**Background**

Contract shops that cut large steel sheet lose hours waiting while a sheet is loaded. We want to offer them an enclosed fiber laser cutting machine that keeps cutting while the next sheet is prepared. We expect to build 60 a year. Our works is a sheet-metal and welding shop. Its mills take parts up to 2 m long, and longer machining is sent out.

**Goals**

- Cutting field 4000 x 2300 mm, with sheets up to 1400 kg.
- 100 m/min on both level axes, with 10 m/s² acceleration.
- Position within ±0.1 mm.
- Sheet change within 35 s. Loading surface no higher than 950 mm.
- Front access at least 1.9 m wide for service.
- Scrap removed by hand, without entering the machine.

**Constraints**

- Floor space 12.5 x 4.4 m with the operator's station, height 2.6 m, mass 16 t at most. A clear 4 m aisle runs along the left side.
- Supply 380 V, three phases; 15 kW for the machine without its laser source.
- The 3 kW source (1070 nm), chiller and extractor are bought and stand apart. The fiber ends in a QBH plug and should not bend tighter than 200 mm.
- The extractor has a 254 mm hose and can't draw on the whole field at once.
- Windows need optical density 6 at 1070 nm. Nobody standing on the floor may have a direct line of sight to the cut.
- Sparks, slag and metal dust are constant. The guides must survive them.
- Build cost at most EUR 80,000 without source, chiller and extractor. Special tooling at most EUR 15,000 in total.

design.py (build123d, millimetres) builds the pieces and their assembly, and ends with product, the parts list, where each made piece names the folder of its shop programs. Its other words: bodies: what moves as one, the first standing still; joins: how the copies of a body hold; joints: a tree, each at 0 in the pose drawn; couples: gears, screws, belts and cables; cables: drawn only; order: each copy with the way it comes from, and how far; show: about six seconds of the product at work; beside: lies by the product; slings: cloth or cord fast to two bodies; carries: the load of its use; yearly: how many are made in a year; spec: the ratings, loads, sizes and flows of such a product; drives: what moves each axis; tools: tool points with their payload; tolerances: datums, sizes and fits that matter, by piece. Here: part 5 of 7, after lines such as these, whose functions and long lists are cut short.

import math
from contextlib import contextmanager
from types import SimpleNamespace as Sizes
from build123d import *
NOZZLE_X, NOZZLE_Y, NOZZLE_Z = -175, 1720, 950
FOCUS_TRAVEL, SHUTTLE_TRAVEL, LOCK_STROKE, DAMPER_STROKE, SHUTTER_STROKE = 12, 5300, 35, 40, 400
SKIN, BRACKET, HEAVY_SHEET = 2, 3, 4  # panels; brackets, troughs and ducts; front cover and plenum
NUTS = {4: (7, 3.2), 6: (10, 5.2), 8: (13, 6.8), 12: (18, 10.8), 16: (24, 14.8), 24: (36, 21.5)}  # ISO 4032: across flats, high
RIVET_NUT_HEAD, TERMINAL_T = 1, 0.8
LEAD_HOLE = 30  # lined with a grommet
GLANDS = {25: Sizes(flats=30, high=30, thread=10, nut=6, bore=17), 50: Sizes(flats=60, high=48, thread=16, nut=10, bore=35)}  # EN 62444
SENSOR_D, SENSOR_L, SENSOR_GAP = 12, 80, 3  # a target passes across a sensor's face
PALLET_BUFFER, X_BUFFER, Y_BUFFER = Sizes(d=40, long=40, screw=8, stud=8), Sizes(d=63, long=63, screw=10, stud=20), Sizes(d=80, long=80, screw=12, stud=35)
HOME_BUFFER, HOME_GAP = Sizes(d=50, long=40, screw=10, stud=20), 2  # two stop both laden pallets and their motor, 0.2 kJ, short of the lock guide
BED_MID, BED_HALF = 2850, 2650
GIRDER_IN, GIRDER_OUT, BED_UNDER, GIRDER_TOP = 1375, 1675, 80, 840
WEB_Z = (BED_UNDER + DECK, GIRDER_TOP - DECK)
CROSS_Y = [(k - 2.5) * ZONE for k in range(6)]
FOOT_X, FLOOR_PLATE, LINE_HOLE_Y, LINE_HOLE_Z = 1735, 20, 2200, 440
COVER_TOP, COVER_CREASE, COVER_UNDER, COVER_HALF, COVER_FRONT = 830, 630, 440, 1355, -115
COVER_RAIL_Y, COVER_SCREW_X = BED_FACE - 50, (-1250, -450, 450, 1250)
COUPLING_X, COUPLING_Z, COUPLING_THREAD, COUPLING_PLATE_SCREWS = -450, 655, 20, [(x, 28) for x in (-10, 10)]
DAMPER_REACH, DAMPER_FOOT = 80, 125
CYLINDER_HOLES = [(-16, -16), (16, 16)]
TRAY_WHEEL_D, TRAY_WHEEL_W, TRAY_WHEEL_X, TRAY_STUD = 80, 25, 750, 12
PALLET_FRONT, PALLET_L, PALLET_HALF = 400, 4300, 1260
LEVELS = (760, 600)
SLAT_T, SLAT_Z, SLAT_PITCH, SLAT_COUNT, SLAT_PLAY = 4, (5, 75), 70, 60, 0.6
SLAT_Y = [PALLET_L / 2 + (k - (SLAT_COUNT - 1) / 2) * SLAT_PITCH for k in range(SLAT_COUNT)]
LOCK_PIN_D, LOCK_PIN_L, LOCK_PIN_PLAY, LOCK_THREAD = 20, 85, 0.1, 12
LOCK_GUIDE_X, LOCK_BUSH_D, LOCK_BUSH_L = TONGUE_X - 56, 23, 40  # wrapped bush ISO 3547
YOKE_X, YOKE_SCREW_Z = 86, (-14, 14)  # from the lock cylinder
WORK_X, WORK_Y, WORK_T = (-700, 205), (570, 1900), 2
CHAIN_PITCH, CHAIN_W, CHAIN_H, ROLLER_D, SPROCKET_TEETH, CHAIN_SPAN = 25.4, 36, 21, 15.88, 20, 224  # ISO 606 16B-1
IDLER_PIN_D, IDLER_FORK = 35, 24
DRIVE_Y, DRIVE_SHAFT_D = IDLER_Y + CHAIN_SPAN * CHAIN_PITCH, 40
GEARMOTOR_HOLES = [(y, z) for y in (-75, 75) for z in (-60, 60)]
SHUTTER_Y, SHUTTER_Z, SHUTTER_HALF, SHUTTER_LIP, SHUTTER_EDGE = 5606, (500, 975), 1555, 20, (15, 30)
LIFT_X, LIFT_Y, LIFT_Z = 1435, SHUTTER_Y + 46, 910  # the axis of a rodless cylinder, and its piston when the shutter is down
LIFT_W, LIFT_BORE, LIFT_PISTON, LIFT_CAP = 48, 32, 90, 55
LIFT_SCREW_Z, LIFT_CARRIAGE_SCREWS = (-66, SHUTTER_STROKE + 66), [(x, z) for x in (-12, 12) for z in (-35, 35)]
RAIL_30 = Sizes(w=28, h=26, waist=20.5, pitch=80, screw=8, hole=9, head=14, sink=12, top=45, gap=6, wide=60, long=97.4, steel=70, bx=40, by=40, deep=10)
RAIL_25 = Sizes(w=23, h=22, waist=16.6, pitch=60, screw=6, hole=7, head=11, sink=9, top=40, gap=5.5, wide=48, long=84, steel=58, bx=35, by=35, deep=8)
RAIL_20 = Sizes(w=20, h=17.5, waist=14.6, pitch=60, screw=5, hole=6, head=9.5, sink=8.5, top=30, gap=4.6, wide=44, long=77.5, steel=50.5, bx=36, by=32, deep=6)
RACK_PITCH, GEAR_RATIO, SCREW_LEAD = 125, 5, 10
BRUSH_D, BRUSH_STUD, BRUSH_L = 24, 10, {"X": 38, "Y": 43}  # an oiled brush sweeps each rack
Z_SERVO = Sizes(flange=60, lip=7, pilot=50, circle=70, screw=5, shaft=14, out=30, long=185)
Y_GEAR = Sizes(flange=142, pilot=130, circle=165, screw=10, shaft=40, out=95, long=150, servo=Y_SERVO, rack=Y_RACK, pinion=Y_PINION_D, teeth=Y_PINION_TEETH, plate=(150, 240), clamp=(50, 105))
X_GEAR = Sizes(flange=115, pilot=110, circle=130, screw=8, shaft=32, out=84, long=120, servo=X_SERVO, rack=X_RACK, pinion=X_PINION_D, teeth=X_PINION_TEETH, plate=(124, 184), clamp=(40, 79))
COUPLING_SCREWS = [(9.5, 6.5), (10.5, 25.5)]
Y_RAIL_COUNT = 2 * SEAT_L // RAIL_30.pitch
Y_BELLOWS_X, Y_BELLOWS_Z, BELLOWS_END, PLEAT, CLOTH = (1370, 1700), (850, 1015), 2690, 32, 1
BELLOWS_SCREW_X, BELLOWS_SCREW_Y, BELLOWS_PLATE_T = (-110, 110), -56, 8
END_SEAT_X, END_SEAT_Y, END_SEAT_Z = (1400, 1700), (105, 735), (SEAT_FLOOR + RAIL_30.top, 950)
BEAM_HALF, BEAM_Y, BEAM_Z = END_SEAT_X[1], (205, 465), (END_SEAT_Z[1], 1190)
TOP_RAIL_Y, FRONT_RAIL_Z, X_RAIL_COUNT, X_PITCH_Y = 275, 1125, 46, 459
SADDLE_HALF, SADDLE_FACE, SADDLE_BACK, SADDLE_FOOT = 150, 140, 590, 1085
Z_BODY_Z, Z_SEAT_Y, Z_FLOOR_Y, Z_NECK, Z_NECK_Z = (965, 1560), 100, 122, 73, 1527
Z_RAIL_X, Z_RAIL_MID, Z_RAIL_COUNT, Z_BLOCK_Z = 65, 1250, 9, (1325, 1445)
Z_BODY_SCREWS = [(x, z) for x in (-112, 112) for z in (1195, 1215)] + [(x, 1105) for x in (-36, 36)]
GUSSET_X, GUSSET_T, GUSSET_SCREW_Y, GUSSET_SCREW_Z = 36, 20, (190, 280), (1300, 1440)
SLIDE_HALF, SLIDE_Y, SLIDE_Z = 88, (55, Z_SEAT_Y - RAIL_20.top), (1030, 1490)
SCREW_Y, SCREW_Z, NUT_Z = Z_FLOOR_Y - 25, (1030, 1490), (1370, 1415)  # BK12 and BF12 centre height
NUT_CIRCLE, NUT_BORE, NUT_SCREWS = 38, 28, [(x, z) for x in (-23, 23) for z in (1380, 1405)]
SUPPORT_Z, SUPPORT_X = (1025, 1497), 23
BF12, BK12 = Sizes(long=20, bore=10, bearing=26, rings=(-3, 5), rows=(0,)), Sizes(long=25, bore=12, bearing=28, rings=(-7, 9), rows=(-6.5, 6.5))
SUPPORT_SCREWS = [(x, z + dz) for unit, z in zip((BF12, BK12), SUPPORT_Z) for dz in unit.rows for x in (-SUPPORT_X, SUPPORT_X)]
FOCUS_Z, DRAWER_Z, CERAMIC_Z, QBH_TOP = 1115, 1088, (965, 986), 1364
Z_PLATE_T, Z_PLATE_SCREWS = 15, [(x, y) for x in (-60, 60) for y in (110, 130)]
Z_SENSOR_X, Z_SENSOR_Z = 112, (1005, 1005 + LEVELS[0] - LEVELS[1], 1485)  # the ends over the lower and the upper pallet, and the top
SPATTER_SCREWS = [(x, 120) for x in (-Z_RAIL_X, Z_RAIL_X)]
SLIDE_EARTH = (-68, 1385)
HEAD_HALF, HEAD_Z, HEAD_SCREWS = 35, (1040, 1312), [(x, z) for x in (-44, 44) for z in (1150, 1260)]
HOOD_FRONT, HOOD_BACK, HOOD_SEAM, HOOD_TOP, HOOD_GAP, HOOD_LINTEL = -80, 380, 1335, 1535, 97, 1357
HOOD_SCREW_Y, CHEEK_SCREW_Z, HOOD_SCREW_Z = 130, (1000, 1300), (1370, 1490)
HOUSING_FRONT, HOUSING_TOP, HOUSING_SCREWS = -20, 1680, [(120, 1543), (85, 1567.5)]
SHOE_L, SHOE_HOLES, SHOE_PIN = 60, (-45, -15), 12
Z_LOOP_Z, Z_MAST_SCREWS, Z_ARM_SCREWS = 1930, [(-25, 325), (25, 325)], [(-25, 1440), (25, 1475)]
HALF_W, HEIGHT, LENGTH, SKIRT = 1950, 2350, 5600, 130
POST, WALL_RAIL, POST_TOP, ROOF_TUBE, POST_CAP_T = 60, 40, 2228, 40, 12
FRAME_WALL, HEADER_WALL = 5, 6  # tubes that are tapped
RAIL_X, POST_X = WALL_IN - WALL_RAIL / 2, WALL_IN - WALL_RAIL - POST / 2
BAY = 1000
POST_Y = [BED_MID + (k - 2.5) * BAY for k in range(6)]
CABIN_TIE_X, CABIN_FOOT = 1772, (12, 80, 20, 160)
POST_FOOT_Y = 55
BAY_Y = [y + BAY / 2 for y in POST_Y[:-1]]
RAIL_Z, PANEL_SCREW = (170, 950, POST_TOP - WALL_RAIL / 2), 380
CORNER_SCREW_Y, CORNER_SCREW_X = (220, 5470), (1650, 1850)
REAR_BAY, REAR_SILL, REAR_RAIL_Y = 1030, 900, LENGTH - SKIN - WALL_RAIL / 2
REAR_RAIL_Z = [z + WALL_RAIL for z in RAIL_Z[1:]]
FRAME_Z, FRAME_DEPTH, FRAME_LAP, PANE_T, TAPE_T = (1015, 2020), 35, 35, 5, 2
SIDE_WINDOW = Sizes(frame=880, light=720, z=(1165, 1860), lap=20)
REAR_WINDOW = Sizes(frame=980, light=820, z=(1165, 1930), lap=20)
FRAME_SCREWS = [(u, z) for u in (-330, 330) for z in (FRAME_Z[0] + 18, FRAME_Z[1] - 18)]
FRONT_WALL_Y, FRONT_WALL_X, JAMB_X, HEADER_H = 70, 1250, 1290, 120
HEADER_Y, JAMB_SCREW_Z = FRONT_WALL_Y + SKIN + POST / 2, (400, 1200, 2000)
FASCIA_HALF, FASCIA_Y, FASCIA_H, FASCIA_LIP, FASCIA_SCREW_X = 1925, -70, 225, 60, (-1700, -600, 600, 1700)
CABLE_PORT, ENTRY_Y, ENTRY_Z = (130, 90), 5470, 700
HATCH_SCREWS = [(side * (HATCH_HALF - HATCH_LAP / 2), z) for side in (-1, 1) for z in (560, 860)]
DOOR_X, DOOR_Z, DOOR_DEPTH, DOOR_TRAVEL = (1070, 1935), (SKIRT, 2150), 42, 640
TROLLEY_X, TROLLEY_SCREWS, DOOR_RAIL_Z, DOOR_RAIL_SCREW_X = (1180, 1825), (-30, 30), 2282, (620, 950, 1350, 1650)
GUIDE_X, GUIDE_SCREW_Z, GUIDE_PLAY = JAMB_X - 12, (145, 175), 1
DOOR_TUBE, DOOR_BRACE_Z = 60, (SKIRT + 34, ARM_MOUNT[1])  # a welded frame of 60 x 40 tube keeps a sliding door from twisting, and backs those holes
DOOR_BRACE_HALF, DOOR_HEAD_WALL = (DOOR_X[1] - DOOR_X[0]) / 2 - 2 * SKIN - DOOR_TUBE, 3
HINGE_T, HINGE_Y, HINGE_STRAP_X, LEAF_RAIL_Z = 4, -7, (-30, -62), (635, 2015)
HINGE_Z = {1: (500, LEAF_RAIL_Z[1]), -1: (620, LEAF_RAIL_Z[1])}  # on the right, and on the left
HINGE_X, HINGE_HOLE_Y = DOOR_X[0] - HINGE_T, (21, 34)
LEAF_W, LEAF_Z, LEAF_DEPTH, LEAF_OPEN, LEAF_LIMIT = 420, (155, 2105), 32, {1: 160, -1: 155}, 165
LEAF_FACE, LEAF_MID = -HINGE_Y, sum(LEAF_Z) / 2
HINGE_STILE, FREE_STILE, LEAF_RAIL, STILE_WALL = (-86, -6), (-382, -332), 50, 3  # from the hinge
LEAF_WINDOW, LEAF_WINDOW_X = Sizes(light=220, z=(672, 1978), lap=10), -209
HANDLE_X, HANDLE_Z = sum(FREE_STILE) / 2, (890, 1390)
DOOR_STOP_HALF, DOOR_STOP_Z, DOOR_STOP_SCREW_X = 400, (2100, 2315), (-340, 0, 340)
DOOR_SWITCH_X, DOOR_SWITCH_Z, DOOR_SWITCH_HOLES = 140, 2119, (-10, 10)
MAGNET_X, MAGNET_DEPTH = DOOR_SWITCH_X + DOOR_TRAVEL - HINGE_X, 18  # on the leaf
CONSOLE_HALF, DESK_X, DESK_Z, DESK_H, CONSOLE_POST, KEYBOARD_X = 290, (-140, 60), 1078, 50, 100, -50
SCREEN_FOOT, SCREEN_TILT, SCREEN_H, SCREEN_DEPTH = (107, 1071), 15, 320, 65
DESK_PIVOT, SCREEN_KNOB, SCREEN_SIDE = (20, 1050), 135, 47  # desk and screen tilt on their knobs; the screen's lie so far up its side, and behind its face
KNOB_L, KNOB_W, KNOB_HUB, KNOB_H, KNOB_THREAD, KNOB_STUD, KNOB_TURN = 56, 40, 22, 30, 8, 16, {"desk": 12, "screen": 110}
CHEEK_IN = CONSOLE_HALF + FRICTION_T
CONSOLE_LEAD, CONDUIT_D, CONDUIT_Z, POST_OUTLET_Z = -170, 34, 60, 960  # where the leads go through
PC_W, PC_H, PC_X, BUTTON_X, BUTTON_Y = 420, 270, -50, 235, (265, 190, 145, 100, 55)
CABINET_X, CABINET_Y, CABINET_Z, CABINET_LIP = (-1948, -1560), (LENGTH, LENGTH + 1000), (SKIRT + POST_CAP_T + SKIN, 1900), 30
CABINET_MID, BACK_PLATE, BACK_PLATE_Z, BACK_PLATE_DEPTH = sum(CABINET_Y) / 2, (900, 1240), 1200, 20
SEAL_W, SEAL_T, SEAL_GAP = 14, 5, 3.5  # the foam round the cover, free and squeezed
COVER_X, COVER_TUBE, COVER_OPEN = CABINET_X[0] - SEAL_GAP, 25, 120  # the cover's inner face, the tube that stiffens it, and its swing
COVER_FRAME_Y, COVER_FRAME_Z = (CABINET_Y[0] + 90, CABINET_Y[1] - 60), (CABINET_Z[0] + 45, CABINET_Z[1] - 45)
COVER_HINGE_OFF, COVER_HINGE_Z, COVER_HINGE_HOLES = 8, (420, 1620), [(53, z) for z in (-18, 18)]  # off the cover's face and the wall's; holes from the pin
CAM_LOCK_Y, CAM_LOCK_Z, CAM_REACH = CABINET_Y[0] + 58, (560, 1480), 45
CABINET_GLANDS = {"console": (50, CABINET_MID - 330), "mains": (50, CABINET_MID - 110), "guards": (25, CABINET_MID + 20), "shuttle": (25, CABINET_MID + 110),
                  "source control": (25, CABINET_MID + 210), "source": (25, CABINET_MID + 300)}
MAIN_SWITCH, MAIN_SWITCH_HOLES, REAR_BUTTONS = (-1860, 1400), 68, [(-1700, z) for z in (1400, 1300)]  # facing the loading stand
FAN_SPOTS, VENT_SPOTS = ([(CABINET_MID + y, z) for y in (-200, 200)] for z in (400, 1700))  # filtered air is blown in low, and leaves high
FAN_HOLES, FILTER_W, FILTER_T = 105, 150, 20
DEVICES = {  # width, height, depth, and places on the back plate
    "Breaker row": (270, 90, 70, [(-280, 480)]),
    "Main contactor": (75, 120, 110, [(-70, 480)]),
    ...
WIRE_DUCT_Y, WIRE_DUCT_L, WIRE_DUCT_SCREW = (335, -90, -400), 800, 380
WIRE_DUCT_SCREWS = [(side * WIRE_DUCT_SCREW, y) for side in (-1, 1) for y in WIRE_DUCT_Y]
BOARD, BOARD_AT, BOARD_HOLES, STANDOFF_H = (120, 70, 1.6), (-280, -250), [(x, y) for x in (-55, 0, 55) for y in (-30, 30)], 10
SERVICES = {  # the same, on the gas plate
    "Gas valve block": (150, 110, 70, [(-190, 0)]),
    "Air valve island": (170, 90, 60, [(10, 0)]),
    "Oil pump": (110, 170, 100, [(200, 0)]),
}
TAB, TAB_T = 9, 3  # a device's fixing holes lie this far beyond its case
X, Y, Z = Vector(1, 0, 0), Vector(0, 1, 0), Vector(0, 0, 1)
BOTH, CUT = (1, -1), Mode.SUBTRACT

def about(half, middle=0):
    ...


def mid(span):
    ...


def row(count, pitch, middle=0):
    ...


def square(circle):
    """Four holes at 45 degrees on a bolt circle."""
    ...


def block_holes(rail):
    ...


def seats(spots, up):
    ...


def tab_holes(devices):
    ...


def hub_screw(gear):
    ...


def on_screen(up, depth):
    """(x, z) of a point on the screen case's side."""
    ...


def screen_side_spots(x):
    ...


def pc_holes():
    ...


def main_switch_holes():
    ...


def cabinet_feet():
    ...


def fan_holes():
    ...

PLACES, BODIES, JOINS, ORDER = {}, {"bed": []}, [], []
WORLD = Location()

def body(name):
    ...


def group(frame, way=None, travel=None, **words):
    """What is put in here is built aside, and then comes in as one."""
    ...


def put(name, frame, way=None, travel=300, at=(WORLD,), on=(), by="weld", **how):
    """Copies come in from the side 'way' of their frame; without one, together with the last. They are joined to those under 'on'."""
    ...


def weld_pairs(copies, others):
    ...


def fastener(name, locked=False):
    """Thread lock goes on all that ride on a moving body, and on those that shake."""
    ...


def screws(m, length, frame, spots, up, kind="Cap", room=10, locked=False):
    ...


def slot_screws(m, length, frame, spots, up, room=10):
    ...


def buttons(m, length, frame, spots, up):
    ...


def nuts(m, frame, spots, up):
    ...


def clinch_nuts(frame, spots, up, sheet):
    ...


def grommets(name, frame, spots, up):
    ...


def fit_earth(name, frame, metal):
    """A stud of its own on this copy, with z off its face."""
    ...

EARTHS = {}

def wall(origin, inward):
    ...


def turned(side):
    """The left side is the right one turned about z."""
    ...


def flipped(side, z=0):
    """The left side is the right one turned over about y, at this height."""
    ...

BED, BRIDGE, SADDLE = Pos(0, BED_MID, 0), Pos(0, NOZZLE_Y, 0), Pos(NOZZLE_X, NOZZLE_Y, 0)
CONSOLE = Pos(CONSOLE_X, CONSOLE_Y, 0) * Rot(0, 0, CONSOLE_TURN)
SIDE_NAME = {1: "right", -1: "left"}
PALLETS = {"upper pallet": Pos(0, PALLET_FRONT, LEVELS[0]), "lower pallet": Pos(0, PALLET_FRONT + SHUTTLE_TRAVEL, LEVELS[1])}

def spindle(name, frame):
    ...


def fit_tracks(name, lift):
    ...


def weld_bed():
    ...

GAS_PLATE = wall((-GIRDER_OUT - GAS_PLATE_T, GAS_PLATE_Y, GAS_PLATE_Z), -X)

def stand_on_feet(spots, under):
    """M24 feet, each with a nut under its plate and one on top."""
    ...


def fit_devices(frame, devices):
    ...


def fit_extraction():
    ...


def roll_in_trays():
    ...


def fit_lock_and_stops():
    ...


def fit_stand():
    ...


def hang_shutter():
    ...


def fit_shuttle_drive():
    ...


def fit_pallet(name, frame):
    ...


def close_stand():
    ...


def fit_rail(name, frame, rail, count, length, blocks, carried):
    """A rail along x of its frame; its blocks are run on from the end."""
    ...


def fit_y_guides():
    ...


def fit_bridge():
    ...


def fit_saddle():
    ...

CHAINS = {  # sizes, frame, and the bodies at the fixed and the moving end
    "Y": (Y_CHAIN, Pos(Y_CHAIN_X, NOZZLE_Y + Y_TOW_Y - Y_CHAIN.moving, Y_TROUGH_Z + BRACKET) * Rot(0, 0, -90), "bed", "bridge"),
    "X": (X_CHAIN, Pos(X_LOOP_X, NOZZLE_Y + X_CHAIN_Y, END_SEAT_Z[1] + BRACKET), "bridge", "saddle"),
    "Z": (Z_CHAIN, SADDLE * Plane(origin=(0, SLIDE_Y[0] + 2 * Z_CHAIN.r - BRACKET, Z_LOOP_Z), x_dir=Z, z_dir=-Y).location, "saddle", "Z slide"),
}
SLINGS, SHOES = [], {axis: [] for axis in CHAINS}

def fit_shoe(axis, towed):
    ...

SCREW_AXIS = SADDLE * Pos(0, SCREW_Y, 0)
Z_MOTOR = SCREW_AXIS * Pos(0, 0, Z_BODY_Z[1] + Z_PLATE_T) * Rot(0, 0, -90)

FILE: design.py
def fit_z_unit():
    put("Z body", SADDLE, -Y)
    screws(8, 25, SADDLE, [(x, Z_FLOOR_Y + 9, z) for x, z in Z_BODY_SCREWS + [(side * GUSSET_X, z) for side in BOTH for z in GUSSET_SCREW_Z]], -Y)
    for side in BOTH:
        rail = SADDLE * Plane(origin=(side * Z_RAIL_X, Z_SEAT_Y, Z_RAIL_MID), x_dir=Z, z_dir=-Y).location
        fit_rail("Z", rail, RAIL_20, Z_RAIL_COUNT, 20, [z - Z_RAIL_MID for z in Z_BLOCK_Z], "Z slide")
    with group(SADDLE, -Y, 100):
        with spindle("Z screw", SCREW_AXIS):
            screw = put("Ball screw", SCREW_AXIS, Z)
        with body("Z slide"):
            put("Ball nut", SCREW_AXIS)
            put("Nut housing", SADDLE, -Z, 450)
            screws(5, 20, SCREW_AXIS, [(x, y, NUT_Z[1] + 10) for x, y in square(NUT_CIRCLE)], Z)
        for name, unit, z, way in (("Lower", BF12, SUPPORT_Z[0], -Z), ("Upper", BK12, SUPPORT_Z[1], Z)):
            buffer = put("Z buffer", SCREW_AXIS, way, 120, seats([(0, 0, z - way.Z * unit.long / 2)], -way))
            put(f"{name} support", SCREW_AXIS, way, 80, [(0, 0, z)], buffer, "glue")
            with body("Z screw"):
                put(f"{name} support rings", SCREW_AXIS, at=[(0, 0, z)], on=screw, by="press")
        with body("Z screw"):
            put("Bearing lock nut", SCREW_AXIS, Z, 50, [(0, 0, SUPPORT_Z[1] + BK12.rings[1])])
            coupling = put("Z coupling", SCREW_AXIS, Z, 40, [(0, 0, SCREW_Z[1] + 36)], screw, "clamp")
            screws(4, 12, SCREW_AXIS, [(4, y, SCREW_Z[1] + 36 + z) for y, z in COUPLING_SCREWS], X)
    screws(6, 50, SCREW_AXIS, [(x, -8, z) for x, z in SUPPORT_SCREWS], -Y)
    put("Z motor plate", SADDLE, Z, 100)
    screws(6, 20, SADDLE, [(x, y, Z_BODY_Z[1] + Z_PLATE_T - 7) for x, y in Z_PLATE_SCREWS], Z)
    put("Z servo", Z_MOTOR, Z, 60)
    with body("Z screw"):
        put("Z servo rotor", Z_MOTOR, on=coupling, by="clamp")
    screws(5, 20, Z_MOTOR, [(x, y, Z_SERVO.lip) for x, y in square(Z_SERVO.circle)], Z)
    put("Z switch", SADDLE, -Y, 60, [(Z_SENSOR_X, Z_FLOOR_Y, z) for z in Z_SENSOR_Z])
    screws(4, 50, SADDLE, [(Z_SENSOR_X, Z_FLOOR_Y - 38, z + dz) for z in Z_SENSOR_Z for dz in about(10)], -Y)
    put("Spatter plate", SADDLE, -Z, 50)
    buttons(5, 12, SADDLE, [(x, y, Z_BODY_Z[0] - BRACKET) for x, y in SPATTER_SCREWS], -Z)
    with body("Z slide"):
        front = SLIDE_Y[0]
        put("Z slide", SADDLE, -Y)
        screws(5, 12, SADDLE, [(side * Z_RAIL_X + v, front + 8, z + u) for side in BOTH for z in Z_BLOCK_Z for u, v in block_holes(RAIL_20)], -Y)
        screws(6, 20, SADDLE, [(x, front + 7, z) for x, z in NUT_SCREWS], -Y)
        with group(SADDLE, -Y, 100):
            put("Z tow arm", SADDLE, -Y)
            fit_shoe("Z", towed=True)
        buttons(6, 12, SADDLE, [(x, front - BRACKET, z) for x, z in Z_ARM_SCREWS], -Y)
        EARTHS["slide"] = SADDLE * wall((SLIDE_EARTH[0], front, SLIDE_EARTH[1]), -Y)
        put("Ring terminal", EARTHS["slide"], Z, 20)
        buttons(6, 12, EARTHS["slide"], [(0, 0, TERMINAL_T)], Z)
        put("Cutting head", SADDLE, -Y)
        for name, z in (("Window drawer", DRAWER_Z), ("Ceramic ring", CERAMIC_Z[0]), ("Nozzle", NOZZLE_Z), ("Fiber plug", QBH_TOP)):
            put(name, SADDLE, at=[(0, 0, z)])
        with body("focus lens"):
            put("Focus carriage", SADDLE, at=[(0, 0, FOCUS_Z + FOCUS_TRAVEL)])
        screws(6, 20, SADDLE, [(x, front - 10, z) for x, z in HEAD_SCREWS], -Y)

def fit_hood():
    out = SADDLE_HALF + SKIN
    middle = mid(CHEEK_SCREW_Z)
    for side in BOTH:
        put("Hood cheek", SADDLE * flipped(side, middle) * Pos(0, 0, -middle), X, 100)
    with group(SADDLE, -Y, 500):
        put("Housing side", SADDLE, -X, on=put("Upper housing", SADDLE, X))
    put("Hood", SADDLE * Pos(0, 0, HOOD_TOP) * Rot(0, 180, 0), -Y, 500)
    for side in BOTH:
        buttons(5, 10, SADDLE, [(side * out, HOOD_SCREW_Y, z) for z in CHEEK_SCREW_Z + HOOD_SCREW_Z], side * X)
        buttons(5, 8, SADDLE, [(side * (Z_NECK + SKIN), y, z) for y, z in HOUSING_SCREWS], side * X)


def lay_chains():
    for axis, (chain, frame, fixed, towed) in CHAINS.items():
        fit_shoe(axis, towed=False)
        if axis != "Z":
            fit_shoe(axis, towed=True)
        with body(fixed):
            SLINGS.append(put(f"Cable drag chain {axis}", frame, X, 30, on=SHOES[axis], by="snap") + [fixed, towed])


Y_BELLOWS_SPANS = {"front": (BED_MID - BELLOWS_END, NOZZLE_Y + END_SEAT_Y[0] - BELLOWS_PLATE_T), "rear": (NOZZLE_Y + END_SEAT_Y[1] + BELLOWS_PLATE_T, BED_MID + BELLOWS_END)}
X_BELLOWS_SPANS = {"right": (NOZZLE_X + SADDLE_HALF + BRACKET, BEAM_HALF), "left": (-BEAM_HALF, NOZZLE_X - SADDLE_HALF - BRACKET)}


def hang_bellows():
    for k, side in enumerate(BOTH):
        for j, (name, end) in enumerate((("front", -1), ("rear", 1))):
            frame = BED * Pos(side * mid(Y_BELLOWS_X), end * BELLOWS_END, 0) * turned(end)
            anchor = put("Bellows anchor", frame, Z, 100)
            buttons(6, 12, frame, [(x, BELLOWS_SCREW_Y, GIRDER_TOP + BRACKET) for x in BELLOWS_SCREW_X], Z)
            cover = put(f"Bellows cover Y {name}", wall((side * mid(Y_BELLOWS_X), Y_BELLOWS_SPANS[name][0], 0), Y), Y, 200, on=anchor + [f"Bellows plate-{2 * k + j + 1}"], by="glue")
            SLINGS.append(cover + ["bed", "bridge"])
        with body("bridge"):
            frame = Plane(origin=(X_BELLOWS_SPANS[SIDE_NAME[side]][0], NOZZLE_Y, 0), x_dir=Y, z_dir=X).location
            cover = put(f"Bellows cover X {SIDE_NAME[side]}", frame, Y, 300, on=[f"Beam end plate-{k + 1}", f"X bellows plate-{k + 1}"], by="glue")
            SLINGS.append(cover + ["bridge", "saddle"])


def fit_feet(spots, under, top):
    """M12 feet, each with a nut under its plate and one on top."""
    for x, y in spots:
        with group(WORLD, -Z, 60):
            put("Cabin foot", WORLD, Z, at=[(x, y, 0)])
            put("Nut M12", WORLD, Z, 80, [(x, y, under - NUTS[12][1])])
        nuts(12, WORLD, [(x, y, top)], Z)


def fit_glazing(frame, name, holder):
    tape = put(f"{name} tape", frame, Z, 60, on=holder, by="glue")
    put(f"{name} pane", frame, Z, 60, [(0, 0, TAPE_T)], tape, "glue")


def fit_window_panel(name, frame, rails, hatch=False, seams=()):
    with group(frame, -Z, 250):
        panel = put("Service panel" if hatch else f"{name} panel", frame, Z)
        if seams:
            put("Seam strip", frame, -Z, 50, [(u, 0, 0) for u in seams], panel)
        if hatch:
            clinch_nuts(frame, [(u, z, SKIN) for u, z in HATCH_SCREWS], Z, panel)
            put("Hatch", frame, -Z, 50)
            buttons(5, 10, frame, [(u, z, -SKIN) for u, z in HATCH_SCREWS], -Z)
        holder = put(f"{name} window frame", frame, Z, 100, [(0, 0, SKIN)])
        clinch_nuts(frame, [(u, z, 2 * SKIN) for u, z in FRAME_SCREWS], Z, holder)
        buttons(5, 10, frame, [(u, z, 0) for u, z in FRAME_SCREWS], -Z)
        fit_glazing(frame * Pos(0, 0, 2 * SKIN), name, holder)
    buttons(5, 10, frame, [(side * PANEL_SCREW, z, 0) for z in rails for side in BOTH], -Z)


def erect_cabin():
    half, cap_z = WALL_RAIL / 2, SKIRT - POST_CAP_T
    for side in BOTH:
        spots = [(side * POST_X, y) for y in POST_Y]
        with group(WORLD, side * X, 400):
            posts = put("Post", WORLD, Z, at=[(x, y, 0) for x, y in spots])
            feet = [(x, y + POST_FOOT_Y) for x, y in spots]
            weld_pairs(put("Post cap", WORLD, Z, at=[(x, y, POST_TOP - POST_CAP_T) for x, y in spots]), posts)
            weld_pairs(put("Post base", WORLD, -Z, at=[(x, y, cap_z) for x, y in feet]), posts)
            put(f"{SIDE_NAME[side].title()} wall rail", WORLD, side * X, at=[(side * RAIL_X, 0, z) for z in RAIL_Z], on=posts)
            weld_pairs(put("Cabin tie", turned(side), -X, at=[(0, side * y, 0) for y in POST_Y]), posts)
            fit_feet(feet, cap_z, SKIRT)
            if side < 0:
                fit_earth("cabin", wall((-POST_X, POST_Y[-1] + POST / 2, 400), Y), posts[-1:])
        slot_screws(10, 25, WORLD, [(side * CABIN_TIE_X, y, WEB_Z[0] + 2 * BRACKET) for y in POST_Y], Z)
    put("Roof beam", WORLD, Z, at=[(0, y, POST_TOP) for y in POST_Y])
    screws(12, 16, WORLD, [(side * POST_X, y, POST_TOP + 3) for side in BOTH for y in POST_Y], Z)
    with group(WORLD, Y, 300):
        rails = put("Rear rail", WORLD, Y, at=[(0, REAR_RAIL_Y, z) for z in REAR_RAIL_Z])
        put("Mullion", WORLD, Y, at=[(x, REAR_RAIL_Y, 0) for x in row(4, REAR_BAY)], on=rails)
    with group(WORLD, -Y, 300):
        header = put("Header", WORLD, Z, at=[(0, HEADER_Y, 0)])
        for side in BOTH:
            jamb = put("Jamb", WORLD, -Z, at=[(side * JAMB_X, HEADER_Y, 0)], on=header)
            put("Front sill", Pos(0, HEADER_Y, RAIL_Z[0] + WALL_RAIL) * turned(side), X, on=jamb)
    screws(5, 12, WORLD, [(side * RAIL_X, y, z + half - FRAME_WALL) for side in BOTH for y, z in ((HEADER_Y, RAIL_Z[0]), (HEADER_Y, RAIL_Z[2]), (REAR_RAIL_Y, RAIL_Z[2]), (REAR_RAIL_Y, RAIL_Z[1]))], -Z, room=WALL_RAIL)
    for side in BOTH:
        for end, way in (("front", -Y), ("rear", Y)):
            put(f"{SIDE_NAME[side].title()} {end} corner", WORLD, way + side * X, 200)
        buttons(5, 10, WORLD, [(side * HALF_W, y, z) for y in CORNER_SCREW_Y for z in RAIL_Z], side * X)
        buttons(5, 10, WORLD, [(side * JAMB_X, FRONT_WALL_Y, z) for z in JAMB_SCREW_Z], -Y)
        buttons(5, 10, WORLD, [(side * x, LENGTH, z) for x in CORNER_SCREW_X for z in REAR_RAIL_Z[side < 0 :]], Y)
        for y in BAY_Y:
            last = y == BAY_Y[-1]
            fit_window_panel("Side", wall((side * HALF_W, y, 0), -side * X), RAIL_Z, hatch=side < 0 and last, seams=about(BAY / 2) if last else [side * BAY / 2])
    for x in row(3, REAR_BAY):
        fit_window_panel("Rear", wall((x, LENGTH, 0), -Y), REAR_RAIL_Z)
    entry = wall((-HALF_W, ENTRY_Y, ENTRY_Z), -X)
    clinch_nuts(entry, [(0, y, -SKIN) for y in about(115)], -Z, ["Left rear corner-1"])
    put("Service entry", entry, Z, 60)
    buttons(5, 25, entry, [(0, y, 16) for y in about(115)], Z)


def hang_door(side):
    name = SIDE_NAME[side]
    leaf = Pos(side * HINGE_X, HINGE_Y, 0) * Rot(0, 0, side * LEAF_OPEN[side])
    back = LEAF_FACE + LEAF_DEPTH
    put("Door rail", flipped(side, DOOR_RAIL_Z), -Y, 100)
    with body(f"{name} door"):
        put("Door trolley", WORLD, at=[(side * x, 0, DOOR_RAIL_Z) for x in TROLLEY_X])
    buttons(6, 12, WORLD, [(side * x, FRONT_WALL_Y - 1, DOOR_RAIL_Z) for x in DOOR_RAIL_SCREW_X], -Y)
    put("Door guide", WORLD, -Y, 100, [(side * GUIDE_X, 0, 0)])
    buttons(5, 16, WORLD, [(side * GUIDE_X, FRONT_WALL_Y - 8, z) for z in GUIDE_SCREW_Z], -Y)
    with body(f"{name} door"):
        with group(WORLD, side * X, 1500):
            door = put(f"{name.title()} sliding door", wall((0, 0, 0), Y), Z)
            inset = 2 * SKIN + DOOR_TUBE / 2
            uprights = put("Door stile", WORLD, Y, 100, [(side * x, 0, 0) for x in (DOOR_X[0] + inset, DOOR_X[1] - inset)], door)
            put("Door brace", WORLD, Y, 100, [(side * mid(DOOR_X), 0, z) for z in DOOR_BRACE_Z], door + uprights)
            put("Door head", WORLD, Y, 100, [(side * mid(DOOR_X), 0, 0)], door + uprights)
            put("Door lap", WORLD, Y, 100, [(side * DOOR_X[0], 0, 0)], uprights[:1])
            put("Hinge half", Pos(side * HINGE_X, HINGE_Y, 0), -side * X, 100, [flipped(side, z) for z in HINGE_Z[side]])
            with body(f"{name} leaf"):
                put("Hinge strap", leaf, at=[flipped(side, z) for z in HINGE_Z[side]])
            buttons(5, 6, WORLD, [(side * (DOOR_X[0] + SKIN), HINGE_Y + y, z) for y in HINGE_HOLE_Y for z in HINGE_Z[side]], side * X)
            with body(f"{name} leaf"):
                with group(leaf, -side * X, 200):
                    face = leaf * wall((0, LEAF_FACE, 0), Y)
                    skin = put(f"{name.title()} leaf skin", face, Z)
                    stiles = [put(stile, leaf, Y, 100, [(side * mid(span), 0, 0)], skin) for stile, span in (("Right hinge stile" if side > 0 else "Hinge stile", HINGE_STILE), ("Handle stile", FREE_STILE))]
                    put("Rivet nut", leaf, Y, 20, seats([(side * x, back, z) for x in HINGE_STRAP_X for z in HINGE_Z[side]], Y), stiles[0], "stake")
                    put("Leaf rail", leaf, Y, 100, [(side * mid((HINGE_STILE[0], FREE_STILE[1])), 0, z) for z in (LEAF_Z[0] + 2 * SKIN + LEAF_RAIL / 2, *LEAF_RAIL_Z)], skin)
                    if side < 0:
                        put("Leaf lap", leaf, Y, 100, on=skin)
                    fit_glazing(face * Pos(-side * LEAF_WINDOW_X, 0, SKIN), "Leaf", skin)
                    put("Door handle", leaf, -Y, 100, [(side * HANDLE_X, LEAF_FACE, 0)])
                    screws(6, 16, leaf, [(side * HANDLE_X, LEAF_FACE + SKIN + STILE_WALL, z) for z in HANDLE_Z], Y, room=LEAF_DEPTH)
                    magnet = leaf * Pos(side * MAGNET_X, LEAF_FACE + MAGNET_DEPTH, LEAF_Z[1])
                    put("Door magnet", magnet, Z, 50)
                    buttons(4, 10, magnet, [(x, 0, -SKIN) for x in DOOR_SWITCH_HOLES], -Z)
                buttons(5, 20, leaf, [(side * x, back + RIVET_NUT_HEAD + HINGE_T, z) for x in HINGE_STRAP_X for z in HINGE_Z[side]], Y)
        for x, out in zip(TROLLEY_X, (-280, 280)):
            put(fastener("Button screw M6x10"), WORLD, at=seats([(side * (x + dx), DOOR_DEPTH / 2, DOOR_Z[1] - SKIN - DOOR_HEAD_WALL) for dx in TROLLEY_SCREWS], -Z), path=[[0, 0, -DOOR_TUBE - 20], [0, 35, 0], [side * out, 0, 0]])


def fit_fascia():
    header = Pos(0, HEADER_Y - POST / 2, 0)
    with group(header, -Y, 100):
        put("Door stop", header, -Y)
        put("Door switch", header, -Y, 50, [wall((side * DOOR_SWITCH_X, -BRACKET, DOOR_SWITCH_Z), -Y) for side in BOTH])
        buttons(4, 10, header, [(side * DOOR_SWITCH_X + x, 0, DOOR_SWITCH_Z) for side in BOTH for x in DOOR_SWITCH_HOLES], Y)
    buttons(6, 12, header, [(x, -BRACKET, DOOR_RAIL_Z) for x in DOOR_STOP_SCREW_X], -Y)
    with group(WORLD, -Y, 700):
        face = wall((0, FASCIA_Y, 0), Y)
        sheets = put("Fascia", face, -Z)
        sheets += put("Fascia lip", face, Z, on=sheets)
        put("Fascia end", face, Z, at=[(side * (FASCIA_HALF - SKIN / 2), 0, 0) for side in BOTH], on=sheets)
    buttons(5, 10, WORLD, [(x, HEADER_Y, HEIGHT) for x in FASCIA_SCREW_X], Z)


def fit_front_cover():
    frame = BED * Pos(0, COVER_RAIL_Y, 0)
    with group(frame, -Y, 400):
        put("Front cover", frame, -Y)
        face = frame * wall((COUPLING_X, COVER_FRONT, COUPLING_Z), -Y)
        put("Coupling plate", face, Z, 50)
        buttons(4, 12, face, [(x, y, SKIN) for x, y in COUPLING_PLATE_SCREWS], Z)
        nuts(4, face, [(x, y, -HEAVY_SHEET) for x, y in COUPLING_PLATE_SCREWS], -Z)
        put("Air coupling", face, Z, 50, [(0, 0, SKIN)])
        nuts(12, frame, [(COUPLING_X, COVER_FRONT + HEAVY_SHEET, COUPLING_Z)], Y)
    for z, up in ((COVER_TOP, Z), (COVER_UNDER, -Z)):
        buttons(6, 12, frame, [(x, 0, z) for x in COVER_SCREW_X], up)


PANEL = wall((CABINET_X[1] - SKIN - BACK_PLATE_DEPTH, CABINET_MID, BACK_PLATE_Z), -X)
ISOLATOR = wall((MAIN_SWITCH[0], CABINET_Y[1], MAIN_SWITCH[1]), Y)
COVER_HINGES = [Pos(COVER_X - SKIN - COVER_HINGE_OFF, CABINET_Y[1] + COVER_HINGE_OFF, z) for z in COVER_HINGE_Z]
CAM_LOCKS = {f"{name} cam lock": Plane(origin=(COVER_X - SKIN, CAM_LOCK_Y, z), x_dir=-Y, z_dir=X).location for name, z in zip(("lower", "upper"), CAM_LOCK_Z)}


def fit_cabinet():
    floor = CABINET_Z[0] - SKIN
    with group(WORLD, Y, 400):
        shell = put("Cabinet shell", WORLD, Z)
        for hinge in COVER_HINGES:
            clinch_nuts(hinge, [(u, -COVER_HINGE_OFF - SKIN, v) for u, v in COVER_HINGE_HOLES], -Y, shell)
        with group(PANEL, Z, 450):
            plate = put("Back plate", PANEL * Rot(0, 180, 0), -Z, on=shell)
            clinch_nuts(PANEL, [(x, y, -SKIN) for x, y in tab_holes(DEVICES) + WIRE_DUCT_SCREWS], -Z, plate)
            put("Standoff", PANEL * Pos(*BOARD_AT, -SKIN), -Z, 30, [(x, y, 0) for x, y in BOARD_HOLES], plate, "press")
            fit_earth("cabinet", PANEL * Pos(330, -540, 0), plate)
        lids = put("Cabinet floor", WORLD, -Z, at=[(0, 0, floor)], on=shell) + put("Cabinet roof", WORLD, Z, at=[(0, 0, CABINET_Z[1])], on=shell)
        put("Post base", WORLD, -Z, at=[(x, y, floor - POST_CAP_T) for x, y in cabinet_feet()], on=lids[:1])
        weld_pairs(put("Cabinet lip", WORLD, -X, 50, [(0, 0, CABINET_Z[0]), (0, 0, CABINET_Z[1] - CABINET_LIP)]), lids)
        for m, y in CABINET_GLANDS.values():
            put(f"Gland M{m}", WORLD, at=[(mid(CABINET_X), y, CABINET_Z[0])], path=[[0, 0, 80], [-400, 0, 0]])
            put(f"Gland nut M{m}", WORLD, -Z, 30, seats([(mid(CABINET_X), y, floor)], -Z))
        put("Main switch", ISOLATOR, at=[(0, 0, -SKIN)], path=[[0, -120, 0], [-300, 0, 0]])
        put("Main switch handle", ISOLATOR, Z, 40)
        buttons(5, 16, ISOLATOR, [(x, y, 6) for x, y in main_switch_holes()], Z)
        for name, (x, z) in zip(("Stop button", "Hold button"), REAR_BUTTONS):  # the pallets change only while the second is held
            put(name, WORLD, Y, 60, seats([(x, CABINET_Y[1], z)], Y))
            put("Button nut", WORLD, -Y, 50, seats([(x, CABINET_Y[1] - SKIN, z)], -Y))
        fit_feet(cabinet_feet(), floor - POST_CAP_T, CABINET_Z[0])
    buttons(5, 12, WORLD, [(-x, LENGTH + SKIN, REAR_RAIL_Z[0]) for x in CORNER_SCREW_X], Y)
    put("Port seal", WORLD, Y, 40, on=put("Port grommet", WORLD, Y, 15), by="press")
    fit_devices(PANEL, DEVICES)
    put("Wire duct", PANEL, Z, 220, [(0, y, 0) for y in WIRE_DUCT_Y])
    buttons(5, 10, PANEL, [(x, y, TAB_T) for x, y in WIRE_DUCT_SCREWS], Z)
    board = PANEL * Pos(*BOARD_AT, 0)
    put("Valve board", board, Z, 100, [(0, 0, STANDOFF_H)])
    buttons(3, 6, board, [(x, y, STANDOFF_H + BOARD[2]) for x, y in BOARD_HOLES], Z)


def hang_cabinet_cover():
    with body("cabinet cover"), group(WORLD, path=[[0, 20, 0], [-200, 0, 0]]):
        cover = put("Cabinet cover", WORLD, -X)
        stiles = put("Cover stile", WORLD, X, 100, [(COVER_X, y + end * COVER_TUBE / 2, mid(COVER_FRAME_Z)) for y, end in zip(COVER_FRAME_Y, BOTH)], cover)
        put("Cover brace", WORLD, X, 100, [Pos(COVER_X, mid(COVER_FRAME_Y), z + end * COVER_TUBE / 2) * Rot(90, 0, 0) for z, end in zip(COVER_FRAME_Z, BOTH)], cover + stiles)
        fit_earth("cover", wall((COVER_X + COVER_TUBE, COVER_FRAME_Y[1] - COVER_TUBE / 2, 600), X), stiles[1:])
        put("Cabinet seal", WORLD, X, 50, on=cover, by="glue")
        for y, z in FAN_SPOTS + VENT_SPOTS:
            vent = wall((COVER_X - SKIN, y, z), -X)
            put("Air filter", vent, Z, 50)
            if (y, z) in FAN_SPOTS:
                put("Cabinet fan", wall((COVER_X, y, z), X), Z, 100)
            screws(4, 30, vent, [(u, v, FILTER_T) for u, v in fan_holes()], Z)
            if (y, z) in VENT_SPOTS:
                nuts(4, vent, [(u, v, -SKIN) for u, v in fan_holes()], -Z)
        for name, lock in CAM_LOCKS.items():
            put("Cam lock", lock, -Z, 50)
            with body(name):
                put("Cam lock spindle", lock)
            put("Button nut", lock, Z, 50, [(0, 0, SKIN)])
            with body(name):
                put("Cam lock tongue", lock, Z, 30)
                buttons(5, 8, lock, [(0, 0, 22)], Z)
        for hinge in COVER_HINGES:
            put("Cover hinge leaf", hinge, -X, 100)
            with body("bed"):
                put("Cover hinge", hinge)
            buttons(5, 6, hinge, [(COVER_HINGE_OFF + SKIN, -u, v) for u, v in COVER_HINGE_HOLES], X)
    for hinge in COVER_HINGES:
        buttons(5, 12, hinge, [(u, HINGE_T - COVER_HINGE_OFF, v) for u, v in COVER_HINGE_HOLES], Y)


SCREEN = CONSOLE * Pos(SCREEN_FOOT[0], 0, SCREEN_FOOT[1]) * Rot(0, SCREEN_TILT, 0) * wall((0, 0, 0), X)
PIVOTS = {name: CONSOLE * Pos(x, 0, z) for name, (x, z) in (("desk", DESK_PIVOT), ("screen", on_screen(SCREEN_KNOB, SCREEN_SIDE)))}
CLAMPS = {}


def fit_pivots(name, nuts_in):
    for side in BOTH:
        put("Pivot nut", PIVOTS[name], -side * Y, 12, seats([(0, side * (CONSOLE_HALF - SKIN), 0)], -side * Y), nuts_in, "press")


def fit_knobs(name):
    """Each knob's stud is a pivot, and draws its cheek and a friction washer tight against the side."""
    pivot = PIVOTS[name]
    CLAMPS[name] = put("Friction washer", pivot, Z, 60, [seats([(0, side * CONSOLE_HALF, 0)], side * Y)[0] for side in BOTH])
    for side in BOTH:
        put("Clamp knob", pivot, side * Y, 30, [Plane(origin=(0, side * (CHEEK_IN + BRACKET), 0), x_dir=X.rotate(Axis.Y, -KNOB_TURN[name]), z_dir=side * Y).location])


def build_console():
    post = put("Console post", CONSOLE, Z, on=put("Console base", CONSOLE, Z))
    head = put("Console head", CONSOLE, Z, on=post)
    for side in BOTH:
        put("Console cheek", CONSOLE, side * Y, 100, [(0, side * (CHEEK_IN + BRACKET / 2), 0)], head)
    grommets("Post grommet", CONSOLE, [(CONSOLE_POST / 2 - 4, 0, POST_OUTLET_Z)], X)
    with body("desk"):
        with group(CONSOLE, Z, 200):
            desk = put("Console desk", CONSOLE * Pos(0, 0, DESK_Z) * Rot(180, 0, 0), -Z)
            fit_pivots("desk", desk)
        fit_knobs("desk")
        put("Keyboard", CONSOLE, Z, 100, [(KEYBOARD_X, 0, DESK_Z)], desk, "rests")
    with body("screen"):
        with group(CONSOLE, Z, 200):
            case = put("Screen case", SCREEN, Z)
            fit_earth("console", SCREEN * Pos(-185, 200, SKIN) * Rot(0, 0, 180), case)
            fit_pivots("screen", case)
            pc = SCREEN * Pos(-PC_X, SCREEN_H / 2, 0) * Rot(0, 180, 0)
            clinch_nuts(pc, [(x, y, -SKIN) for x, y in pc_holes()], -Z, case)
            put("Panel PC", pc, Z, 100)
            buttons(5, 12, pc, [(x, y, 6) for x, y in pc_holes()], Z)
            for name, ys in (("Stop button", BUTTON_Y[:1]), ("Push button", BUTTON_Y[1:])):
                put(name, SCREEN, -Z, 60, seats([(-BUTTON_X, y, 0) for y in ys], -Z))
            put("Button nut", SCREEN, Z, 60, [(-BUTTON_X, y, SKIN) for y in BUTTON_Y])
            grommets("Lead grommet", SCREEN, [(CONSOLE_LEAD, SKIN, 30)], -Y)
            with group(SCREEN, Z, 100):
                back = put("Screen back", SCREEN, Z)
                for side in BOTH:
                    clinch_nuts(SCREEN, screen_side_spots(side * (CONSOLE_HALF - 2 * SKIN)), -side * X, back)
            for side in BOTH:
                buttons(5, 10, SCREEN, screen_side_spots(side * CONSOLE_HALF)[1:], side * X)
        fit_knobs("screen")
        for side in BOTH:
            screws(5, 10, SCREEN, screen_side_spots(side * CONSOLE_HALF)[:1], side * X)


weld_bed()
stand_on_feet([(side * FOOT_X, BED_MID + y) for side in BOTH for y in CROSS_Y], BED_UNDER)
fit_tracks("Bed", lift=10)
fit_extraction()
roll_in_trays()
fit_devices(GAS_PLATE, SERVICES)
fit_stand()
fit_shuttle_drive()
fit_lock_and_stops()
slats, lower_slats = (fit_pallet(name, frame) for name, frame in PALLETS.items())
close_stand()
fit_y_guides()
with body("bridge"):
    fit_bridge()
with body("saddle"):
    fit_saddle()
    fit_z_unit()
lay_chains()
with body("saddle"):
    fit_hood()
hang_bellows()
fit_front_cover()
with body("upper pallet"):
    put("Workpiece", WORLD, Z, 60, [(0, 0, LEVELS[0] + SLAT_Z[1])], [slat for slat, y in zip(slats, SLAT_Y) if WORK_Y[0] < PALLET_FRONT + y < WORK_Y[1]], "rests")
erect_cabin()
hang_shutter()
for side in BOTH:
    hang_door(side)
fit_fascia()
fit_cabinet()
hang_cabinet_cover()
build_console()


# ---- What the pieces are

GREY, BED_GREY, PAD_GREY, RED, BEIGE, BLACK = "#3a3b3d paint", "#2f2f31 paint", "#6f6c66 paint", "#d9303f paint", "#b9a78c paint", "#161616 paint"
STEEL, SHEET, ALUMINIUM = "mild steel S235", "steel DC01", "aluminium 6061-T6"
COARSE = {3: 0.5, 4: 0.7, 5: 0.8, 6: 1, 8: 1.25, 10: 1.5, 12: 1.75, 16: 2, 24: 3}


def made(material, finish, names):
    return {name: {"folder": name.lower().replace(" ", "_"), "material": material, "finish": finish} for name in names.split(", ")}


def bought(name, material, finish, grams, threads=(), **words):
    return {"bought": name, "material": material, "finish": finish, "grams": grams, **({"threads": list(threads)} if threads else {}), **words}


def tapped(m, depth, spots, way, pitch=None, male=False):
    return [{"male": male, "d": m, "pitch": pitch or COARSE[m], "from": list(spot), "to": list(Vector(spot) + way * depth)} for spot in spots]


def stud(m, low, high, pitch=None):
    return tapped(m, high - low, [(0, 0, low)], Z, pitch, male=True)


def guide(axis, size, rail, count, kn, kg_m, block_grams):
    name = f"profile rail and carriage {size}, standard, {count * rail.pitch} long, {kn} kN"
    threads = tapped(rail.screw, rail.deep, [(x, y, rail.top) for x, y in block_holes(rail)], -Z)
    return {f"{axis} rail": bought(name, "bearing steel", "ground steel", round(kg_m * count * rail.pitch)), f"{axis} block": bought(name, "bearing steel", "ground steel", block_grams, threads)}


def rack_drive(axis, gear, motor, grams):
    rack = f"helical rack, module {gear.rack.module}, left hand, hardened and ground, quality 6, {gear.rack.count * RACK_PITCH} long"
    pinion = f"helical pinion, module {gear.rack.module}, {gear.teeth} teeth, right hand, hardened and ground, bore {gear.shaft} with keyway"
    reducer = f"planetary reducer {gear.flange}, {GEAR_RATIO}:1, 3 arcmin"
    threads = tapped(gear.screw, 22, [(x, y, 0) for x, y in square(gear.circle)], Z) + tapped(gear.servo.screw, 25, [(x, y, gear.long) for x, y in square(gear.servo.circle)], -Z)
    parts = (("rack", rack, "ground steel", ()), ("pinion", pinion, "ground steel", ()), ("reducer", reducer, "aluminium", threads), ("reducer output", reducer, "ground steel", ()),
             ("reducer input", reducer, "ground steel", tapped(6, 16, [(-0.75, *hub_screw(gear))], -X)), ("servo", motor, BLACK, ()), ("servo rotor", motor, "ground steel", ()))
    return {f"{axis} {part}": bought(name, "steel", finish, g, tapped_holes) for (part, name, finish, tapped_holes), g in zip(parts, grams)}


def fasteners():
    standards = {"Cap screw": "ISO4762", "Button screw": "ISO7380", "Set screw": "ISO4026", "Nut": "ISO4032", "Washer": "ISO7089"}
    return {name: {"bought": name.split(",")[0].replace(kind, standard)} for name in PLACES for kind, standard in standards.items() if name.startswith(f"{kind} M")}


HEAD = "autofocus fiber laser cutting head 3 kW with QBH plug, 24 V focus motor and capacitive nozzle"
DAMPER_CYLINDER, LOCK_CYLINDER = f"compact air cylinder 32 x {DAMPER_STROKE}, double acting, 6 bar", f"twin-rod air cylinder 20 x {LOCK_STROKE}, double acting, 6 bar, with two reed switches"
GEARMOTOR, BALL_SCREW = "helical-bevel gear motor 380 V 2.2 kW, 50:1, with brake", f"ball screw and nut 16 x {SCREW_LEAD}, thread {SCREW_Z[1] - SCREW_Z[0]} long, 10.8 kN"
Z_MOTOR_NAME, BEARING = "servo motor 220 V 400 W, 1.27 N m, 23-bit encoder, 24 V brake", "double-row ball bearing 3204-2RS"
DOOR_SET, HINGE = "steel sliding door rail with catching end stops and two trolleys of 100 kg each", "cranked door hinge with stop, 165 degrees"
SHUTTER_CYLINDER = f"rodless air cylinder {LIFT_BORE} x {SHUTTER_STROKE} with slide guide, 6 bar, throttle, pilot check valve and reed switch"
TRAY_WHEEL = f"cast iron wheel {TRAY_WHEEL_D} x {TRAY_WHEEL_W} on an M{TRAY_STUD} stud, 150 kg"
COVER_HINGE, CAM_LOCK = f"enclosure corner hinge with stop, {COVER_OPEN} degrees", f"quarter-turn cam lock M22, 8 mm square, tongue {CAM_REACH}"

PIECES = {
    **made(STEEL, BED_GREY, "Girder sole, Girder inner web, Girder outer web, Girder rib, Girder front end, Girder rear end, Girder deck, Cross sole, Cross web, Front cross web, Rear cross web, Cross cap, "
                            "Sole pad, Arched inner web, Arched outer web, Arch roof, Arch rib, End chute, Tray handle, Lock guide, Apron, Shutter post, "
                            "Front beam, Cover rail, Pallet stop, Idler post, Lock post, Switch post, Track bracket, Bed chain guide, Stand chain guide, "
                            "Rail seat A, Rail seat B, Y stop, Trough bracket, Y trough, Gas plate, Floor plate, Tow plate, Tow dog, "
                            "Stand beam, Stand drive beam, Stand flange, Stand end, Stand leg, Leg plate, Stand tie, Pallet side, Axle sleeve, Pallet end, Pallet joist, Comb, Tow lug, Lock tongue, Exhaust spigot"),
    **made(STEEL, PAD_GREY, "Lower pad, Upper pad"),
    **made(STEEL, "#3b3532 steel", "Slat, Heat shield, Side chute"),
    **made(STEEL, "zinc steel", "Lock yoke, Rail clamp, X stop, Saddle striker, Switch dog, Spatter plate, Coupling plate"),
    **made(STEEL, GREY, "Post, Jamb, Front sill, Post cap, Post base, Cabin tie, Right wall rail, Left wall rail, Rear rail, Mullion, Roof beam, Header, Shutter edge, Door stile, Door brace, Door head, Cover stile, Cover brace"),
    **made(STEEL, RED, "Hinge stile, Right hinge stile, Handle stile, Leaf rail"),
    **made(SHEET, BED_GREY, "Front duct, Middle duct, Rear duct, Duct flange, Plenum, Damper bracket, Damper plate, Scrap tray, Tray end, Chain guard, Door stop, Console desk, Console cheek, Screen case, Screen back"),
    **made(STEEL, BLACK, "Bellows plate, X trough arm, Z mast"),
    **made(STEEL, BED_GREY, "Console base, Console post, Console head"),
    **made(SHEET, BLACK, "Bellows anchor, X bellows plate, X trough, X tow arm, Y tow arm, Z tow arm"),
    **made(SHEET, GREY, "Side panel, Service panel, Hatch, Rear panel, Right front corner, Left front corner, Right rear corner, Left rear corner, Fascia, Fascia lip, Fascia end, Right sliding door, Left sliding door, "
                        "Seam strip, Door lap, Shutter, Cabinet shell, Cabinet roof, Cabinet floor, Cabinet lip, Cabinet cover, Back plate"),
    **made(SHEET, RED, "Side guard, Hood cheek, Hood, Upper housing, Housing side, Side window frame, Rear window frame, Right leaf skin, Left leaf skin, Leaf lap"),
    **made(SHEET, BEIGE, "Front cover"),
    **made("aluminium 6063-T6", BLACK, "Beam"),
    **made(ALUMINIUM, "anodised aluminium", "Right end seat, Left end seat, Y motor plate, X motor plate, Saddle top, Saddle front, Gusset, Nut housing, Z motor plate"),
    **made(ALUMINIUM, "black anodised aluminium", "Beam end plate, Z body, Z slide"),
    **made("steel C45", "blackened steel", "Guide wheel, Plain wheel, Wheel axle, Lock pin"),
    **made("steel C45", "steel", "Bed track, Stand track"),
    **made("acetal (POM)", "black plastic", "Door guide"),
    **made("acrylic", "#101a14 plastic", "Side pane, Rear pane, Leaf pane"),  # laser filter sheet, OD 6 at 1070 nm
    **made("FR4", "green plastic", "Valve board"),
    "Workpiece": bought("steel sheet 2 mm, the work", "steel", "#8c867b paint", 18700, prop=True),
    **fasteners(),
    **{f"{name} tape": bought(f"double-sided foam glazing tape {window.lap} x {TAPE_T}, for the {name.lower()} pane", "foam", "black rubber", grams)
       for name, window, grams in (("Side", SIDE_WINDOW, 70), ("Rear", REAR_WINDOW, 80), ("Leaf", LEAF_WINDOW, 40))},
    "Clinch nut": bought("self-clinching nut M5 for sheet from 1.4 mm", "steel", "zinc steel", 1, tapped(5, 4, [(0, 0, -1.4)], Z)),
    "Rivet nut": bought("blind rivet nut M5, flat head, sheet 0.5-3, steel", "steel", "zinc steel", 2, tapped(5, 5.5, [(0, 0, -6.5)], -Z), set=True),
    "Earth stud": bought("earthing weld stud M6 x 10 with a flange", "steel", "copper", 4, stud(6, 2, 12)),
    "Ring terminal": bought("ring terminal M6, 4 to 6 mm2", "copper", "tin", 2),
    "Switch nut": {"bought": "ISO4035 M12x1"},
    **{f"Gland M{m}": bought(f"cable gland M{m} x 1.5, nylon, IP68", "PA6", "grey plastic", round(m * m / 20), stud(m, -gland.thread, 0, 1.5)) for m, gland in GLANDS.items()},
    **{f"Gland nut M{m}": bought(f"locknut M{m} x 1.5, nylon", "PA6", "grey plastic", round(m / 4), tapped(m, gland.nut, [(0, 0, 0)], Z, 1.5)) for m, gland in GLANDS.items()},

    **{f"{name} grommet": bought(f"cable grommet for a {hole} hole in a {t} wall", "rubber", "black rubber", grams)
       for name, hole, t, grams in (("Lead", LEAD_HOLE, SKIN, 3), ("Post", LEAD_HOLE, 4, 4))},
    "Port grommet": bought("edge grommet strip for a 4 wall", "rubber", "black rubber", 16),
    "Port seal": bought("foam cable entry cushion 125 x 85 x 24", "foam", "black rubber", 25),
    "Cabinet seal": bought(f"self-adhesive EPDM foam strip {SEAL_W} x {SEAL_T}", "foam", "black rubber", 60),
    "Dowel": {"bought": "ISO2338 10x40"},
    "Idler pin": bought(f"hardened and ground shaft {IDLER_PIN_D} h6 x 90", "bearing steel", "ground steel", 680),
    "Machine foot": bought("levelling foot M24 x 120, base 120, 4000 kg", "steel", "zinc steel", 1900, stud(24, 32, 120)),
    "Cabin foot": bought("levelling foot M12 x 140, base 80, 500 kg", "steel", "zinc steel", 420, stud(12, 26, CABIN_FOOT[3])),
    "Large buffer": bought("rubber buffer 40 x 40, M8 stud", "rubber", "black rubber", 80, stud(8, -8, 0)),
    "Home buffer": bought(f"solid polyurethane buffer {HOME_BUFFER.d} x {HOME_BUFFER.long}, 90 Shore A, 0.12 kJ, M{HOME_BUFFER.screw} stud", "rubber", "black rubber", 150, stud(HOME_BUFFER.screw, -HOME_BUFFER.stud, 0)),
    **{f"{axis} buffer": bought(f"cellular polyurethane buffer {size.d} x {size.long}, {kj} kJ, M{size.screw} stud", "rubber", "black rubber", grams, stud(size.screw, -size.stud, 0))
       for axis, size, kj, grams in (("X", X_BUFFER, 0.3, 160), ("Y", Y_BUFFER, 0.7, 350))},
    **{f"{axis} rack brush": bought(f"round oiling brush {BRUSH_D} x {long}, M6, with a hose port", "brass", "brass", 35, stud(6, 0, BRUSH_STUD)) for axis, long in BRUSH_L.items()},
    "Tray wheel": bought(TRAY_WHEEL, "cast iron", "blackened steel", 750),
    "Tray wheel stud": bought(TRAY_WHEEL, "steel", "zinc steel", 85, stud(TRAY_STUD, -18, 0)),
    "Lock bush": bought(f"wrapped plain bush {LOCK_PIN_D} x {LOCK_BUSH_D} x {LOCK_BUSH_L}, steel with a PTFE lining", "steel", "tin", 30),
    "Shutter cylinder": bought(SHUTTER_CYLINDER, "aluminium", "anodised aluminium", 2400, tapped(8, 16, [(0, LIFT_W / 2, z) for z in LIFT_SCREW_Z], -Y)),
    "Shutter carriage": bought(SHUTTER_CYLINDER, "aluminium", "anodised aluminium", 500, tapped(5, 12, [(x, SHUTTER_Y + SKIN - LIFT_Y, z) for x, z in LIFT_CARRIAGE_SCREWS], Y)),
    "Shutter switch": bought("coded safety switch, 24 V, two channels", "PBT-GF30", "black plastic", 70, tapped(4, 10, [(x, 0, 0) for x in DOOR_SWITCH_HOLES], Z)),
    "Z buffer": bought("polyurethane stop sleeve 17 x 28 x 30", "rubber", "black rubber", 14),
    "Inductive switch": bought("inductive switch M12 x 1, 24 V, PNP, 6 mm", "brass", "nickel", 45, stud(SENSOR_D, 10 - SENSOR_L, 0, 1)),
    "Z switch": bought("flat inductive switch, 24 V, PNP, 5 mm", "PBT-GF30", "orange plastic", 50),
    "Air coupling": bought("air coupling for a blow gun, M12 bulkhead", "brass", "brass", 90, stud(12, -COUPLING_THREAD, 0)),
    "Damper cylinder": bought(DAMPER_CYLINDER, "aluminium", "anodised aluminium", 330, tapped(6, 14, [(x, y, DAMPER_REACH) for x, y in CYLINDER_HOLES], Z)),
    "Damper rod": bought(DAMPER_CYLINDER, "steel", "chrome", 120, tapped(8, 16, [(0, 0, BRACKET)], Z)),
    "Lock cylinder": bought(LOCK_CYLINDER, "aluminium", "anodised aluminium", 560),
    "Lock slide": bought(LOCK_CYLINDER, "steel", "chrome", 260, tapped(6, 10, [(YOKE_X, 0, z) for z in YOKE_SCREW_Z], -X)),
    "Gearmotor": bought(GEARMOTOR, "cast iron", "#4a6a8a paint", 62000, tapped(12, 18, [(0, y, z) for y, z in GEARMOTOR_HOLES], X)),
    "Gearmotor shaft": bought(GEARMOTOR, "steel", "ground steel", 9000),
    "Drive sprocket": bought(f"sprocket 16B-1, {SPROCKET_TEETH} teeth, bore {DRIVE_SHAFT_D} with keyway", "steel C45", "blackened steel", 3300, tapped(8, 16.5, [(40, 0, 22)], -X)),
    "Idler sprocket": bought(f"idler sprocket 16B-1, {SPROCKET_TEETH} teeth, with an oiled bronze bush {IDLER_PIN_D}", "steel C45", "blackened steel", 2800),
    "Roller chain": bought(f"roller chain 16B-1, simplex, {2 * CHAIN_SPAN + SPROCKET_TEETH} pitches", "steel", "blackened steel", 32100),
    "Bearing outer ring": bought(BEARING, "bearing steel", "ground steel", 100),
    "Bearing inner ring": bought(BEARING, "bearing steel", "ground steel", 60),
    "Shaft circlip": bought("shaft circlip DIN 471 20 x 1.2, groove 19 x 1.3", "spring steel", "blackened spring steel", 1.308, flexible=True),
    "Bore circlip": bought("bore circlip DIN 472 47 x 1.75, groove 49.5 x 1.85", "spring steel", "blackened spring steel", 6.5, flexible=True),
    **guide("Y", 30, RAIL_30, Y_RAIL_COUNT, 38.7, 4.47, 880),
    **guide("X", 25, RAIL_25, X_RAIL_COUNT, 26.5, 3.21, 510),
    **guide("Z", 20, RAIL_20, Z_RAIL_COUNT, 17.8, 2.21, 300),
    **rack_drive("Y", Y_GEAR, "servo motor 380 V 4.5 kW, 28.6 N m, 23-bit encoder", (28000, 740, 12500, 3400, 1100, 17500, 6000)),
    **rack_drive("X", X_GEAR, "servo motor 220 V 1.3 kW, 8.3 N m, 23-bit encoder", (10300, 440, 5200, 1900, 500, 5300, 1800)),
    "Z servo": bought(Z_MOTOR_NAME, "aluminium", BLACK, 1400),
    "Z servo rotor": bought(Z_MOTOR_NAME, "steel", "ground steel", 400),
    "Ball screw": bought(BALL_SCREW, "bearing steel", "ground steel", 770, stud(12, SUPPORT_Z[1] + BK12.rings[1], SCREW_Z[1] + 36, 1)),
    "Ball nut": bought(BALL_SCREW, "bearing steel", "ground steel", 241),
    "Upper support": bought("ball screw support BK12 with paired 7001 bearings", "steel", "blackened steel", 370),
    "Upper support rings": bought("ball screw support BK12 with paired 7001 bearings", "bearing steel", "ground steel", 30),
    "Lower support": bought("ball screw support BF12 with a 6000 bearing", "steel", "blackened steel", 290),
    "Lower support rings": bought("ball screw support BF12 with a 6000 bearing", "bearing steel", "ground steel", 12),
    "Bearing lock nut": bought("bearing lock nut M12 x 1", "steel", "blackened steel", 16, tapped(12, 12, [(0, 0, 0)], Z, 1)),
    "Z coupling": bought("clamping disc coupling 10 x 14, 6 N m", "aluminium", "anodised aluminium", 50, tapped(4, 9, [(-0.75, y, z) for y, z in COUPLING_SCREWS], -X)),
    "Cutting head": bought(HEAD, "aluminium", "aluminium", 3000),
    "Focus carriage": bought(HEAD, "aluminium", "anodised aluminium", 90),
    "Window drawer": bought(HEAD, "aluminium", "black anodised aluminium", 120),
    "Ceramic ring": bought(HEAD, "ceramic", "white plastic", 30),
    "Nozzle": bought(HEAD, "copper", "copper", 25),
    "Fiber plug": bought(HEAD, "stainless steel 304", "stainless steel", 235),
    **{f"{axis} chain shoe": bought(f"cable chain end bracket {chain.w} x {chain.h}, with threaded inserts and strain relief", "PA6-GF30", "black plastic", 110, tapped(5, 5, [(x, 0, 0) for x in SHOE_HOLES], Z)) for axis, (chain, *_) in CHAINS.items()},
    **{f"Cable drag chain {axis}": bought(f"plastic cable chain {chain.w} x {chain.h}, radius {chain.r}", "PA6", "black plastic", round(1.6 * (chain.fixed + chain.moving + math.pi * chain.r)), flexible=True) for axis, (chain, *_) in CHAINS.items()},
    **{f"Bellows cover {name}": bought(f"pleated way cover, flame-retardant cloth, {name}", "fabric", "black fabric", grams) for name, grams in (("Y front", 4200), ("Y rear", 4200), ("X right", 2300), ("X left", 2300))},
    "Service entry": bought("split cable entry frame with six grommets", "PA6-GF30", "black plastic", 180),
    "Door rail": bought(DOOR_SET, "steel", "zinc steel", 3750),
    "Door trolley": bought(DOOR_SET, "steel", "zinc steel", 850, tapped(6, 5, [(x, DOOR_DEPTH / 2, DOOR_Z[1] - DOOR_RAIL_Z) for x in TROLLEY_SCREWS], Z)),
    "Hinge half": bought(HINGE, "stainless steel 304", "stainless steel", 75, tapped(5, HINGE_T, [(0, y, 0) for y in HINGE_HOLE_Y], X)),
    "Hinge strap": bought(HINGE, "stainless steel 304", "stainless steel", 110),
    "Door handle": bought(f"tube handle, {HANDLE_Z[1] - HANDLE_Z[0]} centres, M6", "aluminium", "anodised aluminium", 420, tapped(6, 16, [(0, 0, z) for z in HANDLE_Z], -Y)),
    "Door switch": bought("coded safety switch with door stop and magnetic latch, 60 N, 24 V, two channels", "PBT-GF30", "black plastic", 90, tapped(4, 10, [(x, 0, 0) for x in DOOR_SWITCH_HOLES], Z)),
    "Door magnet": bought("coded actuator for a safety switch", "PBT-GF30", "red plastic", 50, tapped(4, 11, [(x, 0, 0) for x in DOOR_SWITCH_HOLES], Z)),
    "Cabinet fan": bought("fan 120 x 38, 220 V 20 W, with guard", "aluminium", "black plastic", 520, tapped(4, 12, [(u, v, 0) for u, v in fan_holes()], Z)),
